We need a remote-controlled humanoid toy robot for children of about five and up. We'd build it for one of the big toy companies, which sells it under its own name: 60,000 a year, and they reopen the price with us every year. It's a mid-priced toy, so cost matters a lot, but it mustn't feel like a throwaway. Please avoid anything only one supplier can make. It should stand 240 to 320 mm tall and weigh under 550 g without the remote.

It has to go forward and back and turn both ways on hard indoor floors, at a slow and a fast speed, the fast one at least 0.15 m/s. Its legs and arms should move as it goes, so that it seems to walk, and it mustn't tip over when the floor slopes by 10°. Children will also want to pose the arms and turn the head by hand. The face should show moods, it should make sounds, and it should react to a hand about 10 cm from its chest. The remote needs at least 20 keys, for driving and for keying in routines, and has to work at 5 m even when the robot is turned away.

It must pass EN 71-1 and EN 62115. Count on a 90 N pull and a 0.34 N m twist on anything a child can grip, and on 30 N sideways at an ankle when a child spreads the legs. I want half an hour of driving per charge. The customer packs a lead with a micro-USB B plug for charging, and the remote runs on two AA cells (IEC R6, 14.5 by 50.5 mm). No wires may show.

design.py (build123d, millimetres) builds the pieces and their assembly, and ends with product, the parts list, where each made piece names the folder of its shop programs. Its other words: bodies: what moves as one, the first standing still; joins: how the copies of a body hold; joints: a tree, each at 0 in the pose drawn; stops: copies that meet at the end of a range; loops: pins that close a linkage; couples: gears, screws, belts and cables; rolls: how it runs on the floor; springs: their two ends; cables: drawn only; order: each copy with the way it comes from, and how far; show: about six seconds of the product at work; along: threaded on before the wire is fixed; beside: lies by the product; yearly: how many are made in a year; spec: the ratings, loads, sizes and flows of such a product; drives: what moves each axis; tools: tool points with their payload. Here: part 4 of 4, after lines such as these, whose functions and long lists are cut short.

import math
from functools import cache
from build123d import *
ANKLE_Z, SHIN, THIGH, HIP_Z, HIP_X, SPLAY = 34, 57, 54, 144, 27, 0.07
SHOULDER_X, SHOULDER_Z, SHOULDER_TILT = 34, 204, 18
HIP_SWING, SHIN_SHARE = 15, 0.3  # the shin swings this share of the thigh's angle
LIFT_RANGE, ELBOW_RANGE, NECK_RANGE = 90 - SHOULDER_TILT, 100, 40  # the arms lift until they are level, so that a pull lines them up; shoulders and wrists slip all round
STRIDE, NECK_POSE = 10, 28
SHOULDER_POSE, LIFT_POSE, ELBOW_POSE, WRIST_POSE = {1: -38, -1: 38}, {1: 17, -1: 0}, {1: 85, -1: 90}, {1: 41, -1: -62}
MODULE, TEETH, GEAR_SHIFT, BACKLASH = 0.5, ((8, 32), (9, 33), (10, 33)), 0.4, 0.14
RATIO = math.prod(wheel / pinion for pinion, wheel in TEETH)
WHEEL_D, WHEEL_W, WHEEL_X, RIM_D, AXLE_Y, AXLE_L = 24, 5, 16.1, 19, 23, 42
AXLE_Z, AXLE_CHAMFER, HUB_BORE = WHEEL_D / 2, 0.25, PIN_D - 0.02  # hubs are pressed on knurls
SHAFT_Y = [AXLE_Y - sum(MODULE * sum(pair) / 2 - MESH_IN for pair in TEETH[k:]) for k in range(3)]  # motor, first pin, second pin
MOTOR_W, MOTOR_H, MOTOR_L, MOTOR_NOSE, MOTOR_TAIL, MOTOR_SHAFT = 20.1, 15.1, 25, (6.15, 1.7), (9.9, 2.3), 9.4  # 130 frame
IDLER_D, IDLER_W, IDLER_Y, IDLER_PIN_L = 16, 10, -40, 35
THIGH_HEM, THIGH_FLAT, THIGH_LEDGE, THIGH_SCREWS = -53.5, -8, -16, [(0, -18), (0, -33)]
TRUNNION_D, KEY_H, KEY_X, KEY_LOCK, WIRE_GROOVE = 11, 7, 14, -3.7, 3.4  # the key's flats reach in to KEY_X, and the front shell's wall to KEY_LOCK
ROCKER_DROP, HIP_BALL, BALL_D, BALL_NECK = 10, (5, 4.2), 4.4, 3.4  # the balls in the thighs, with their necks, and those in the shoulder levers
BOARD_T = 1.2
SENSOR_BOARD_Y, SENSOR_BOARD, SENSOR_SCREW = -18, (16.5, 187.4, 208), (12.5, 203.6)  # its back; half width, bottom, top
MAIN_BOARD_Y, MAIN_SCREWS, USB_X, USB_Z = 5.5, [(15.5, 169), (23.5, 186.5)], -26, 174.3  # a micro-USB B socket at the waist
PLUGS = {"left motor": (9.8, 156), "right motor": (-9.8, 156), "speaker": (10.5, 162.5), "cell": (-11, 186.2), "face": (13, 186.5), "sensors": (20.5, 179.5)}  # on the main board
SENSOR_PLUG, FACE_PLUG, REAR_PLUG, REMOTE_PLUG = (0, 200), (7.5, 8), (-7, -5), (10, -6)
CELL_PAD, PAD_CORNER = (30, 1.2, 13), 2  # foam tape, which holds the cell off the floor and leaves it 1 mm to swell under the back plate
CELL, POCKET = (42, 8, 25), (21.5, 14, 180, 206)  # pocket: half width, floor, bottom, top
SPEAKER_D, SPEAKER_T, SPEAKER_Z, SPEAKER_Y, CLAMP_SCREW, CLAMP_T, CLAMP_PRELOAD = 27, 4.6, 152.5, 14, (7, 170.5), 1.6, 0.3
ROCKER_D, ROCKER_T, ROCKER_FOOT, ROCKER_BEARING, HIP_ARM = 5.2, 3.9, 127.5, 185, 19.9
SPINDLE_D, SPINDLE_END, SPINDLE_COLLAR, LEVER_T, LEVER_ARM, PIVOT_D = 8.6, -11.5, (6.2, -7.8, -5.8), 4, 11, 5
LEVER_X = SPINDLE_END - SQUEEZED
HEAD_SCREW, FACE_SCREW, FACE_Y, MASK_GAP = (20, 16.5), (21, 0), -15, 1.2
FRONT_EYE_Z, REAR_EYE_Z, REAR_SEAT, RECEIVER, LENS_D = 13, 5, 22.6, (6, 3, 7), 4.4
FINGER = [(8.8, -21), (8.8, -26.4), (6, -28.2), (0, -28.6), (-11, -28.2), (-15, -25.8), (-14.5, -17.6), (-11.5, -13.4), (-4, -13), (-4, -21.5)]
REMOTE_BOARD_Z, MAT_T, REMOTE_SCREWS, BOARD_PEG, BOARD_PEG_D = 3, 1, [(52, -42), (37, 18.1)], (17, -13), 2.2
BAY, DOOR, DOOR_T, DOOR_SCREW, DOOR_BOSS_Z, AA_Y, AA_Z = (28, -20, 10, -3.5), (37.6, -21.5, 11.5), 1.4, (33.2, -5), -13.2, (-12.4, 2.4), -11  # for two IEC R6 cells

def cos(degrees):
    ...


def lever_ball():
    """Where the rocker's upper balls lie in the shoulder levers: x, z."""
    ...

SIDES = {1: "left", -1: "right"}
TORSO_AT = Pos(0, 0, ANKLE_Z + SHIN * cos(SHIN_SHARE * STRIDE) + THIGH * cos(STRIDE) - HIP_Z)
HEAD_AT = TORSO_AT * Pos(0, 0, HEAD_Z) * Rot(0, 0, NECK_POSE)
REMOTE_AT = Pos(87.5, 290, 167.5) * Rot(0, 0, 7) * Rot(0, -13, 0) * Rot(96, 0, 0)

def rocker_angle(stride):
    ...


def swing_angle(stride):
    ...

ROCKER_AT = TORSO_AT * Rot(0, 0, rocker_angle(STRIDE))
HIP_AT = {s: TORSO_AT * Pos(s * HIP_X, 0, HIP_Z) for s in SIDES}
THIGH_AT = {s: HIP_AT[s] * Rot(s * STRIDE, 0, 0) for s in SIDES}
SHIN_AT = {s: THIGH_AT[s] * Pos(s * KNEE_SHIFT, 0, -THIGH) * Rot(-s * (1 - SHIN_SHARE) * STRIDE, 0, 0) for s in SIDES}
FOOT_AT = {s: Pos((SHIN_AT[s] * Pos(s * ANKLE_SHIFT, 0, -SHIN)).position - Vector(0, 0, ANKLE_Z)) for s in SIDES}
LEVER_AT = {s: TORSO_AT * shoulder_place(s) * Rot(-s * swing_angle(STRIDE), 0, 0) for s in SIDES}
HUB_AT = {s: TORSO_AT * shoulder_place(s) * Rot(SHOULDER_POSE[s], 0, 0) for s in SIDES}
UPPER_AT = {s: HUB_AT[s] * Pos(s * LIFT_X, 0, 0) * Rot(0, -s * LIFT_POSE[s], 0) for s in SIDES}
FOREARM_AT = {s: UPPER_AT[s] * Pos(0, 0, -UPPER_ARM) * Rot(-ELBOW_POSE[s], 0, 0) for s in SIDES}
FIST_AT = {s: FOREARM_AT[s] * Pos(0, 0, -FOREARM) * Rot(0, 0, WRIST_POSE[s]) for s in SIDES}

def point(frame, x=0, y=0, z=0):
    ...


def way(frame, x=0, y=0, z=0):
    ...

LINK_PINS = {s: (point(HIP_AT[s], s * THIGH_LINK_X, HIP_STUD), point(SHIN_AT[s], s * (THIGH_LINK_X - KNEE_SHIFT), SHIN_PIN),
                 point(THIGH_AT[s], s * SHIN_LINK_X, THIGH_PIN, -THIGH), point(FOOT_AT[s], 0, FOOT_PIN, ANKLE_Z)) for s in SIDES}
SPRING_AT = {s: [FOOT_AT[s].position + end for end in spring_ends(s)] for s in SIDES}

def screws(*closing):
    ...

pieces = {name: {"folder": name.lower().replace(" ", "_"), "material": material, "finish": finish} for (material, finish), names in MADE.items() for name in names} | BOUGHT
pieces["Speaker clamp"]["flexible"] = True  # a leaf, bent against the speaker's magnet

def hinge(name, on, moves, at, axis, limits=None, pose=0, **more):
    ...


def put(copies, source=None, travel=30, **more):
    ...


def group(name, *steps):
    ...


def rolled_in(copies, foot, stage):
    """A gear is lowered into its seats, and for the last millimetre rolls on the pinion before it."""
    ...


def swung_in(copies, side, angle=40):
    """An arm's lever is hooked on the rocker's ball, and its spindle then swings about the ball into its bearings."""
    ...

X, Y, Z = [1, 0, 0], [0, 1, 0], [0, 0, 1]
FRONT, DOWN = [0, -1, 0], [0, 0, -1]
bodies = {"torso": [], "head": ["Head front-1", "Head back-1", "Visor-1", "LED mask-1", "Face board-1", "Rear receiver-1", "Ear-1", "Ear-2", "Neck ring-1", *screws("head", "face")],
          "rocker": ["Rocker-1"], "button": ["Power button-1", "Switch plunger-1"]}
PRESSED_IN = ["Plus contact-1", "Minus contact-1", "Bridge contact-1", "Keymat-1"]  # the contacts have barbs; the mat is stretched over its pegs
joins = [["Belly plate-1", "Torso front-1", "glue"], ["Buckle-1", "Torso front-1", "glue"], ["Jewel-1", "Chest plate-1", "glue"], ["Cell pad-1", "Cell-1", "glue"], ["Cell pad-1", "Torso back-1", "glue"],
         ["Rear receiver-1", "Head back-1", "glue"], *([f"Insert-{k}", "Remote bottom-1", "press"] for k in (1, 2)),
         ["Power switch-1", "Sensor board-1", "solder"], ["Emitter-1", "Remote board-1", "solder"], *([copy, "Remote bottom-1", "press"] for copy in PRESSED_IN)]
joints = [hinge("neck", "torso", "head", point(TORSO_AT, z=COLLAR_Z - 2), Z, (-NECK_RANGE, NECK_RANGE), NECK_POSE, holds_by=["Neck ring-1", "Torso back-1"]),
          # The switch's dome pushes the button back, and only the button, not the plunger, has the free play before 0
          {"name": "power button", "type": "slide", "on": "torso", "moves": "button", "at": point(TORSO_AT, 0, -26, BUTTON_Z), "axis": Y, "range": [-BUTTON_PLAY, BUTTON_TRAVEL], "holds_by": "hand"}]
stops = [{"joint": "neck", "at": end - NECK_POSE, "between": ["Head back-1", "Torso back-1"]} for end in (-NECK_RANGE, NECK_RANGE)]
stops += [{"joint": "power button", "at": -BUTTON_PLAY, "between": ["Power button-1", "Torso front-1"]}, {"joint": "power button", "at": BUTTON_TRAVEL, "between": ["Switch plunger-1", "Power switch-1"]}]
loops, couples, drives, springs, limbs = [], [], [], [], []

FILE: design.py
for k, (s, n) in enumerate(SIDES.items(), 1):
    N, out, inward = n.capitalize(), [s, 0, 0], [-s, 0, 0]
    foot, hub, upper, forearm, fist = FOOT_AT[s], HUB_AT[s], UPPER_AT[s], FOREARM_AT[s], FIST_AT[s]
    wheels = [f"Wheel-{k}", f"Wheel-{k + 2}"]
    bodies |= {f"{n} thigh": [f"{N} thigh outer-1", f"{N} thigh inner-1", f"Thigh cover-{k}", f"Knee pin-{k}", *screws(f"{n} thigh")],
               f"{n} shin": [f"{N} shin outer-1", f"{N} shin inner-1", f"Link pin-{k}", f"Ankle spring-{k}", *screws(f"{n} shin")],
               f"{n} foot": [*(f"{piece}-{k}" for piece in ("Foot left half", "Foot right half", "Sole", "Gearbox lid", "Motor", "Idler pin", "Gear pin")), f"Gear pin-{k + 2}", f"Link pin-{k + 2}",
                             *screws(f"{n} foot", f"{n} gearbox")],
               f"{n} thigh link": [f"Thigh link-{k}"], f"{n} shin link": [f"Shin link-{k}"],
               f"{n} wheels": [f"Axle-{k}", f"Output gear-{k}", *wheels, f"Tyre-{k}", f"Tyre-{k + 2}"], f"{n} idler": [f"Idler-{k}"],
               f"{n} second gear": [f"Second gear-{k}"], f"{n} first gear": [f"First gear-{k}"], f"{n} rotor": [f"Motor shaft-{k}", f"Motor pinion-{k}"],
               f"{n} lever": [f"Shoulder lever-{k}"],
               f"{n} shoulder": [f"{N} shoulder hub-1", f"Shoulder cap-{k}", f"Friction ring-{k}", f"Friction ring-{k + 2}", f"Washer-{k}", f"Lift pin-{k}", *screws(f"{n} cap", f"{n} lever")],
               f"{n} upper arm": [f"Arm link-{k}", f"Upper arm left half-{k}", f"Upper arm right half-{k}", *screws(f"{n} upper arm")],
               f"{n} forearm": [f"Forearm left half-{k}", f"Forearm right half-{k}", f"Friction ring-{k + 4}", *screws(f"{n} forearm")],
               f"{n} fist": [f"{N} fist-1", f"Hand cover-{k}", f"Wrist ring-{k}"]}
    joins += [[f"Motor pinion-{k}", f"Motor shaft-{k}", "press"], [f"Output gear-{k}", f"Axle-{k}", "press"], *([wheel_copy, f"Axle-{k}", "press"] for wheel_copy in wheels),
              *([f"Tyre-{j}", f"Wheel-{j}", "press"] for j in (k, k + 2)), [f"Thigh cover-{k}", f"{N} thigh outer-1", "press"], [f"Hand cover-{k}", f"{N} fist-1", "glue"]]
    knee, ankle, swing = (1 - SHIN_SHARE) * HIP_SWING, (-SHIN_SHARE * HIP_SWING, SHIN_SHARE * HIP_SWING + 0.2), swing_angle(HIP_SWING)
    # The hips have no drive and no brake of their own: the feet's motors move them, and the feet's grip on the floor holds them
    joints += [hinge(f"{n} hip", "torso", f"{n} thigh", point(HIP_AT[s], s * THIGH_FLAT), X, (-HIP_SWING, HIP_SWING), s * STRIDE, holds_by="load"),
               hinge(f"{n} knee", f"{n} thigh", f"{n} shin", point(SHIN_AT[s]), X, (-knee, knee), -s * (1 - SHIN_SHARE) * STRIDE),
               hinge(f"{n} ankle", f"{n} shin", f"{n} foot", point(foot, z=ANKLE_Z), X, ankle, -s * SHIN_SHARE * STRIDE),
               hinge(f"{n} thigh link", "torso", f"{n} thigh link", LINK_PINS[s][0], X), hinge(f"{n} shin link", f"{n} thigh", f"{n} shin link", LINK_PINS[s][2], X),
               hinge(f"{n} wheels", f"{n} foot", f"{n} wheels", point(foot, 0, AXLE_Y, AXLE_Z), X), hinge(f"{n} idler", f"{n} foot", f"{n} idler", point(foot, 0, IDLER_Y, IDLER_D / 2), X),
               *(hinge(f"{n} {part}", f"{n} foot", f"{n} {part}", point(foot, x, y, AXLE_Z), X) for part, x, y in zip(("rotor", "first gear", "second gear"), (0, 10, 10), SHAFT_Y)),
               hinge(f"{n} arm swing", "torso", f"{n} lever", point(hub, s * (LEVER_X - LEVER_T / 2)), way(hub, 1), (-swing, swing), -s * swing_angle(STRIDE)),
               hinge(f"{n} shoulder", f"{n} lever", f"{n} shoulder", point(hub, s * (LEVER_X - LEVER_T / 2)), way(hub, 1),
                     holds_by=[f"Friction ring-{k}", f"Shoulder lever-{k}"], after={f"{n} arm lift": 35 - LIFT_POSE[s]}),  # lifted, the arm passes head and belt
               hinge(f"{n} arm lift", f"{n} shoulder", f"{n} upper arm", point(upper), way(hub, y=-s), (0, LIFT_RANGE), LIFT_POSE[s], holds_by=[f"Friction ring-{k + 2}", f"Arm link-{k}"]),
               hinge(f"{n} elbow", f"{n} upper arm", f"{n} forearm", point(forearm), way(upper, -1), (0, ELBOW_RANGE), ELBOW_POSE[s], holds_by=[f"Friction ring-{k + 4}", f"Upper arm left half-{k}"]),
               hinge(f"{n} wrist", f"{n} forearm", f"{n} fist", point(fist, z=2), way(fist, z=1), holds_by=[f"Wrist ring-{k}", f"Forearm left half-{k}"])]
    for joint, ends, pose, meeting in (("hip", (-HIP_SWING, HIP_SWING), s * STRIDE, [f"{N} thigh inner-1", f"Hip bracket-{k}"]),
                                       ("knee", (-knee, knee), -s * (1 - SHIN_SHARE) * STRIDE, [f"{N} shin inner-1", f"Knee pin-{k}"]),
                                       ("ankle", ankle, -s * SHIN_SHARE * STRIDE, [f"Foot left half-{k}", f"{N} shin {'outer' if s > 0 else 'inner'}-1"]),
                                       ("arm lift", (0, LIFT_RANGE), LIFT_POSE[s], [f"Arm link-{k}", f"{N} shoulder hub-1"]), ("elbow", (0, ELBOW_RANGE), ELBOW_POSE[s], [f"Forearm left half-{k}", f"Upper arm left half-{k}"])):
        stops += [{"joint": f"{n} {joint}", "at": round(end - pose, 2), "between": meeting} for end in ends]
    loops += [{"between": [f"{n} thigh link", f"{n} shin"], "at": LINK_PINS[s][1], "axis": X}, {"between": [f"{n} shin link", f"{n} foot"], "at": LINK_PINS[s][3], "axis": X},
              {"between": [f"{n} thigh", "rocker"], "type": "slot", "at": point(ROCKER_AT, s * HIP_ARM, 0, HIP_Z - ROCKER_DROP), "axis": X, "along": way(THIGH_AT[s], s * ROCKER_DROP, 0, HIP_ARM)},
              {"between": [f"{n} lever", "rocker"], "type": "slot", "at": point(ROCKER_AT, s * lever_ball()[0], 0, lever_ball()[1]), "axis": way(hub, 1),
               "along": way(LEVER_AT[s], -s * LEVER_ARM, 0, SHOULDER_X / cos(SHOULDER_TILT) + LEVER_X - LEVER_T / 2)}]
    springs += [{"copy": f"Ankle spring-{k}", "from": [f"{n} foot", list(SPRING_AT[s][0])], "to": [f"{n} shin", list(SPRING_AT[s][1])]}]
    train = [("rotor", "Motor pinion"), ("first gear", "First gear"), ("second gear", "Second gear"), ("wheels", "Output gear")]
    couples += [{"follows": f"{n} {a[0]}", "drive": f"{n} {b[0]}", "ratio": -z2 / z1, "between": [f"{a[1]}-{k}", f"{b[1]}-{k}"]} for a, b, (z1, z2) in reversed(list(zip(train, train[1:], TEETH)))]
    # The motor gives 0.65 mN m at 8400 rpm, and behind bridge, shunt and fuse 2 mN m at stall, through three stages of 90% each; the controller ramps the mean speed of both feet at 0.3 m/s2
    drives += [{"joint": f"{n} wheels", "by": [f"Motor-{k}", f"Motor shaft-{k}"], "rated": round(0.00065 * RATIO * 0.73, 3), "peak": round(0.002 * RATIO * 0.73, 3), "speed": round(8400 * 6 / RATIO), "brake": False}]
    left, right = [1, 0, 0], [-1, 0, 0]
    limbs += [group(f"{n} motor", put([f"Motor-{k}", f"Motor shaft-{k}"]), put(f"Motor pinion-{k}", left)),
              group(f"{n} first stage", put(f"First gear-{k}"), put(f"Gear pin-{k}", left)), group(f"{n} second stage", put(f"Second gear-{k}"), put(f"Gear pin-{k + 2}", left)),
              *(group(f"wheel {j}", put(f"Wheel-{j}"), put(f"Tyre-{j}", side)) for j, side in ((k, left), (k + 2, right))),
              group(f"{n} axle", put(f"Axle-{k}"), put(f"Output gear-{k}", left), put(f"@wheel {k}", left), put(f"@wheel {k + 2}", right)),
              group(f"{n} gearbox", put(f"Sole-{k}"), put(f"@{n} motor", Z), *(rolled_in(f"@{n} {part}", foot, stage) for stage, part in enumerate(("first stage", "second stage", "axle"))),
                    put(f"Gearbox lid-{k}", Z), put(screws(f"{n} gearbox"), Z)),
              group(f"{n} foot", put(f"Foot left half-{k}"), put(f"@{n} gearbox", right, 50), put(f"Idler-{k}", DOWN), put([f"Idler pin-{k}", f"Link pin-{k + 2}"], right, 45), put(f"Shin link-{k}", right),
                    put(f"Foot right half-{k}", right, 40), put(screws(f"{n} foot"), right, 35)),
              # The leg is built up open on its inner halves, so that every eye, pin and hook is in sight; the motor's plug goes through the hip's bore before the bracket does
              group(f"{n} leg", put(f"{N} thigh inner-1"), *(put(copies, out, 50) for copies in (
                  f"{N} shin inner-1", f"@{n} foot", f"Hip bracket-{k}", [f"Knee pin-{k}", f"Link pin-{k}"], f"Thigh link-{k}", f"Ankle spring-{k}",
                  f"{N} shin outer-1", screws(f"{n} shin"), f"{N} thigh outer-1", screws(f"{n} thigh"), f"Thigh cover-{k}"))),
              group(f"{n} hand", put(f"{N} fist-1"), put(f"Hand cover-{k}", way(fist, s)), put(f"Wrist ring-{k}", way(fist, z=1))),
              group(f"{n} upper arm", put(f"Upper arm left half-{k}"), put(f"Arm link-{k}", way(upper, -1)), put(f"Upper arm right half-{k}", way(upper, -1)), put(screws(f"{n} upper arm"), way(upper, -1))),
              group(f"{n} arm", put(f"Forearm left half-{k}"), put([f"@{n} hand", f"Friction ring-{k + 4}"], way(upper, -1)), put(f"@{n} upper arm", way(upper, -1)),
                    put(f"Forearm right half-{k}", way(upper, -1)), put(screws(f"{n} forearm"), way(upper, -1)),
                    put(f"Friction ring-{k + 2}", way(hub, y=-1), 10), put(f"{N} shoulder hub-1", way(hub, -s)), put(f"Lift pin-{k}", way(hub, y=1), 15),
                    put(f"Shoulder cap-{k}", way(hub, s)), put(screws(f"{n} cap"), way(hub, -s)),
                    *(put(copies, way(hub, -s)) for copies in (f"Friction ring-{k}", f"Shoulder lever-{k}", f"Washer-{k}", screws(f"{n} lever"))))]
joints += [hinge("rocker", "torso", "rocker", point(TORSO_AT, z=ROCKER_BEARING), Z, (-rocker_angle(HIP_SWING), rocker_angle(HIP_SWING)), rocker_angle(STRIDE))]

behind, keys, under = way(HEAD_AT, y=1), way(REMOTE_AT, z=1), way(REMOTE_AT, z=-1)

# The torso is built up in its back shell, which lies open: rocker, legs and arms go in one at a time and rest in their half bearings, and the hip shaft ties legs and rocker together.
# Every lead is plugged in from above before the front goes on; the sensors' ribbon lets the front lie beside the back meanwhile. The order names only the pieces
order = [*limbs,
         group("head back", put("Head back-1"), put("Rear receiver-1", way(HEAD_AT, y=-1))),
         group("head", put("Head front-1"), *(put(copies, behind, 40) for copies in ("Visor-1", "LED mask-1", "Face board-1", screws("face"), ["Ear-1", "Ear-2"], "@head back", screws("head"))), put("Neck ring-1", DOWN)),
         group("switch", put(["Power switch-1", "Switch plunger-1"])), group("sensors", put("Sensor board-1"), put("@switch", FRONT)),
         group("front", put("Torso front-1"), put(["Belly plate-1", "Buckle-1"], FRONT), put("Chest plate-1", FRONT, 40), put("Jewel-1", FRONT),
               *(put(copies, Y) for copies in (screws("chest plate"), ["Power button-1", "Sensor bezel-1"], "@sensors", screws("sensor board")))),
         group("remote circuit", put("Remote board-1"), put("Emitter-1", under)),
         group("door", put("Battery door-1"), put(["Door screw-1", "Door screw-2"], under), put(["Retainer-1", "Retainer-2"], keys)),
         group("remote", put("Remote bottom-1"), put(["Insert-1", "Insert-2"], under), put(["Plus contact-1", "Minus contact-1", "Bridge contact-1"], under),
               *(put(copies, keys) for copies in ("@remote circuit", "Keymat-1", "Remote top-1")), *(put(copies, under) for copies in (screws("remote"), ["AA cell-1", "AA cell-2"], "@door"))),
         put("Torso back-1"), put("Cell pad-1", Y), put("Cell-1", Y),
         *(put(copies, FRONT, 35) for copies in ("Speaker-1", "Speaker clamp-1", screws("speaker"), "Main board-1", screws("main board"), "Rocker-1")),
         put("@left leg", X, 40), put("Hip shaft-1", [-1, 0, 0], 75), put("@right leg", [-1, 0, 0], 40), *(swung_in(f"@{n} arm", s) for s, n in SIDES.items()),
         put("@head", FRONT, 60), put("@front", FRONT, 100), put(screws("torso"), Y, 40), put("Back plate-1", Y, 60), put(screws("back plate"), Y),
         put("@remote", X, 30)]


def lead(d, colours, *runs):
    """Wires side by side. A run: its body, its frame, the direction across the wires, and its points."""
    path = [(body, Vector(point(frame, *at)), Vector(way(frame, *across))) for body, frame, across, points in runs for at in points]
    ways = [(b[1] - a[1]).normalized() for a, b in zip(path, path[1:])]
    ways = [(a + b).normalized() for a, b in zip(ways[:1] + ways, ways + ways[-1:])]
    return [{"d": d, "finish": f"{colour} plastic", "through": [[body, list(at + across * (k - (len(colours) - 1) / 2) * (d + 0.05)), list(on)] for (body, at, across), on in zip(path, ways)]}
            for k, colour in enumerate(colours)]


def into_plug(name):
    """The last points of a lead, square to its socket on the main board."""
    x, z = PLUGS[name]
    return [(x, 0, z), (x, MAIN_BOARD_Y - BOARD_T, z)]


# Rails. Cell: 3.7 V, 6 A, through a resettable fuse of 1.5 A; the micro-USB socket (5 V) charges it at 0.27 A, a red light beside it shows that, and its thermistor stops the charger.
#   3.7 V feeds the motor driver and the speaker, and through a MOSFET the head. The controller reads the cell's voltage, and keeps the motors off while the charge lead is in.
#   A 3.3 V regulator (0.2 A) feeds controller and sound memory, and through a MOSFET the chest's emitters and receiver. Both MOSFETs are off while the robot sleeps.
#   Each foot motor (0.85 A at stall): one bridge of a DRV8833 (1.5 A), with a shunt that the controller reads and a resettable fuse of 0.35 A, by two 26 AWG wires and a 2 A plug.
#   Speaker (0.2 A in pulses): one MOSFET and 10 ohms, two wires. Head (60 mA): two shift registers and the remote's two receivers, a ribbon of seven through the neck, three wires to the rear receiver.
#   Two emitters (15 mA), the gestures' receiver and power button: controller pins, a ribbon of six. On the button the controller puts the driver to sleep, which cuts both drives and lets them coast.
#   Remote: two AA cells, 3 V, two wires from the contacts to its board. Its emitter takes 60 mA in pulses, under 20 mA on average.
# Every lead's red wire goes to pin 1 of its socket, and the others follow in the order of the pins.
PAIR, MINUS_X = ("red", "black"), [-1, 0, 0]
cables = []
for s, n in SIDES.items():
    x, z = PLUGS[f"{n} motor"]
    groove, turning = KEY_H / 2 + 0.8, [0.7, -s * 0.7, 0]
    cables += lead(1.1, PAIR, (f"{n} foot", FOOT_AT[s], [0, -1, 0], [(-18.5, -12.5, AXLE_Z + MOTOR_H / 2), (-17.3, -12.6, 22.3), (-13.8, -12.4, 24.6), (-9, -11, 25.4)]),
                   (f"{n} foot", FOOT_AT[s], X, [(-1.5 - s * 2, -8, 30), (-s * 3.3, -7, 37)]),
                   (f"{n} shin", SHIN_AT[s], X, [(s * 0.6, -5, -43), (s * 0.3, 0, -30), (0, -4, -16), (0, -5.3, 0)]),
                   (f"{n} thigh", THIGH_AT[s], X, [(s * 3.8, -2, -45), (s * 3, 7.5, -34), (s * 2.2, 8, -18), (s * 2.5, 8, -6)]),
                   ("torso", HIP_AT[s], X, [(s * 2.6, 6.6, 2.6)]), ("torso", HIP_AT[s], turning, [(s * 1.2, 2.2, 5.4)]),
                   ("torso", HIP_AT[s], [0, -s, 0], [(-s * 2.6, 0.1, groove + 0.15), (-s * 7, 0, groove), (-s * 12.6, 0, groove)]),
                   ("torso", TORSO_AT, turning, [(s * 11, -1.4, HIP_Z + groove - 0.1)]),
                   ("torso", TORSO_AT, X, [(x, -5, HIP_Z + groove - 0.7), (x, -9, z - 7.7), (x, -11.3, z - 4.2), (x, -9, z - 0.7), (x, -5, z), *into_plug(f"{n} motor")]))
cables += lead(0.9, PAIR, ("torso", TORSO_AT, DOWN, [(6, SPEAKER_Y - SPEAKER_T, 149.6), (5.6, 5, 149.6), (5.4, -2, 149.8)]), ("torso", TORSO_AT, [-0.7, 0, -0.7], [(5.4, -8.5, 153)]),
               ("torso", TORSO_AT, MINUS_X, [(7.5, -10.2, 158.5), (10.2, -6, 162.2), *into_plug("speaker")]))
cables += lead(1.1, ("red", "black", "yellow"),
               ("torso", TORSO_AT, MINUS_X, [*((PLUGS["cell"][0], y, z) for y, z in ((POCKET[1] + CELL_PAD[1], 202.5), (11, 202), (4, 199), (-3, 197), (-8, 195), (-10.2, 191.3), (-8.4, 187.5), (-4.5, 186.3))), *into_plug("cell")]))
# The face's socket looks backward and the main board's forward, so the ribbon takes half a twist in the head
cables += lead(0.7, ["red", *["white"] * 6], ("head", HEAD_AT, MINUS_X, [(FACE_PLUG[0], FACE_Y + BOARD_T, FACE_PLUG[1]), (6, -7, FACE_PLUG[1] - 1.5)]),
               ("head", HEAD_AT, [-0.7, 0.6, 0.4], [(4, -2.5, 2)]), ("head", HEAD_AT, [0, 1, 0.2], [(2, 0, -4)]), ("head", HEAD_AT, [0.7, 0.7, 0], [(0.7, 0, -12)]), ("head", HEAD_AT, X, [(0, 0, -20.5), (0, 0, -29)]),
               ("torso", TORSO_AT, X, [(0, -1, 212), (3, -6.5, 205), (9, -10, 198), (12, -10.5, 191), (13, -5.5, 186.7), *into_plug("face")]))
# The rear receiver's lead and the sensors' ribbon lie in loops, which let their shells stand open while they are plugged in
cables += lead(0.7, ("red", "black", "white"), ("head", HEAD_AT, MINUS_X, [(0, REAR_SEAT - RECEIVER[1], REAR_EYE_Z), (-0.5, 14.5, 6.5), (-5, 8, 15), (-10, -1, 15), (-12, 0, 5), (-12, 9, -5), (-10, 4, -13),
                                                                         (-7.5, -3.5, -7.5), (REAR_PLUG[0], -9, REAR_PLUG[1]), (REAR_PLUG[0], FACE_Y + BOARD_T, REAR_PLUG[1])]))
cables += lead(0.7, ["red", *["grey"] * 5], ("torso", TORSO_AT, MINUS_X, [(SENSOR_PLUG[0], SENSOR_BOARD_Y, SENSOR_PLUG[1]), (-1, -12.5, 199), (-7.5, -13.6, 191), (-8.5, -14.5, 178), (-7, -13.6, 163), (-7, -15, 149)]),
               ("torso", TORSO_AT, DOWN, [(0, -15.5, 142)]), ("torso", TORSO_AT, X, [(7, -15, 149), (7.5, -13.6, 163), (14, -13.5, 173), (19, -10, 178.4), (20.4, -5, 179.5), *into_plug("sensors")]))
# The remote's two wires cross, red under black, on their way from the contacts to the socket
for colour, y, k in zip(PAIR, AA_Y, (-1, 1)):
    pin = REMOTE_PLUG[1] - k * 0.5
    cables += lead(0.9, [colour], ("torso", REMOTE_AT, Y, [(BAY[0] - 0.5, y, 0), (24, y - k * 0.5, k * 0.3), (19, REMOTE_PLUG[1] + k, k * 0.7), (14.5, pin, 0.3 + k * 0.5), (REMOTE_PLUG[0], pin, REMOTE_BOARD_Z)]))

STEP = HIP_SWING - 1
show = [{"light": True, "seconds": 0.4},
        *({"move": {"roll": 35 * k, "left hip": STEP * (-1) ** k - STRIDE, "neck": turn - NECK_POSE}, "seconds": 0.7} for k, turn in ((1, 0), (2, -30), (3, 0))),
        {"move": {"left hip": -STRIDE, "left arm lift": 40, "right arm lift": 57, "left elbow": -55, "right elbow": -60, "left wrist": -90, "right wrist": 90}, "seconds": 0.8},
        {"move": {"left shoulder": 40, "right shoulder": -150, "left elbow": 5, "right elbow": -10, "neck": -25 - NECK_POSE}, "seconds": 1.1},
        {"move": {"roll": 40, "left shoulder": 0, "right shoulder": 0, "neck": 0}, "seconds": 1},
        {"move": {"roll": 0, "left hip": 0, **{f"{n} {joint}": 0 for n in SIDES.values() for joint in ("arm lift", "elbow", "wrist")}}, "seconds": 0.7}]

product = {
    "name": "Remote-controlled toy robot",
    "yearly": 60000,
    "pieces": pieces,
    "bodies": bodies, "joins": joins, "joints": joints, "stops": stops, "loops": loops, "couples": couples, "springs": springs, "drives": drives, "cables": cables, "order": order,
    "rolls": {"along": FRONT, "wheels": [wheel for k, n in enumerate(SIDES.values(), 1) for wheel in ([f"{n} wheels", f"Tyre-{k}", f"Tyre-{k + 2}"], [f"{n} idler", f"Idler-{k}"])]},
    "beside": ["Remote bottom-1", "Remote top-1", *PRESSED_IN, "Remote board-1", "AA cell-1", "AA cell-2"],
    "tools": [{"on": f"{n.capitalize()} fist-1", "at": point(FIST_AT[s], z=FINGER[3][1]), "payload_kg": 0} for s, n in SIDES.items()],  # the fists are closed
    "show": show,
    # The mass is an estimate, without the remote. The loads are those of EN 71-1 for what a child can grip, a pull of 90 N and a twist of 0.34 N m, and 30 N for a child spreading the legs
    "spec": {"grams": 450, "volts": 3.7,
             "loads": [{"on": "Upper arm left half-1", "newtons": 90, "way": way(UPPER_AT[1], z=-1), "at": point(FOREARM_AT[1])},  # a pulled arm slips straight, so the pull reaches the elbow in line
                       {"on": "Left shin outer-1", "newtons": 30, "way": X, "at": point(FOOT_AT[1], z=ANKLE_Z)},
                       *({"joint": joint, "newton_metres": 0.34} for joint in ("neck", "left arm lift", "left elbow", "left hip"))]},
}
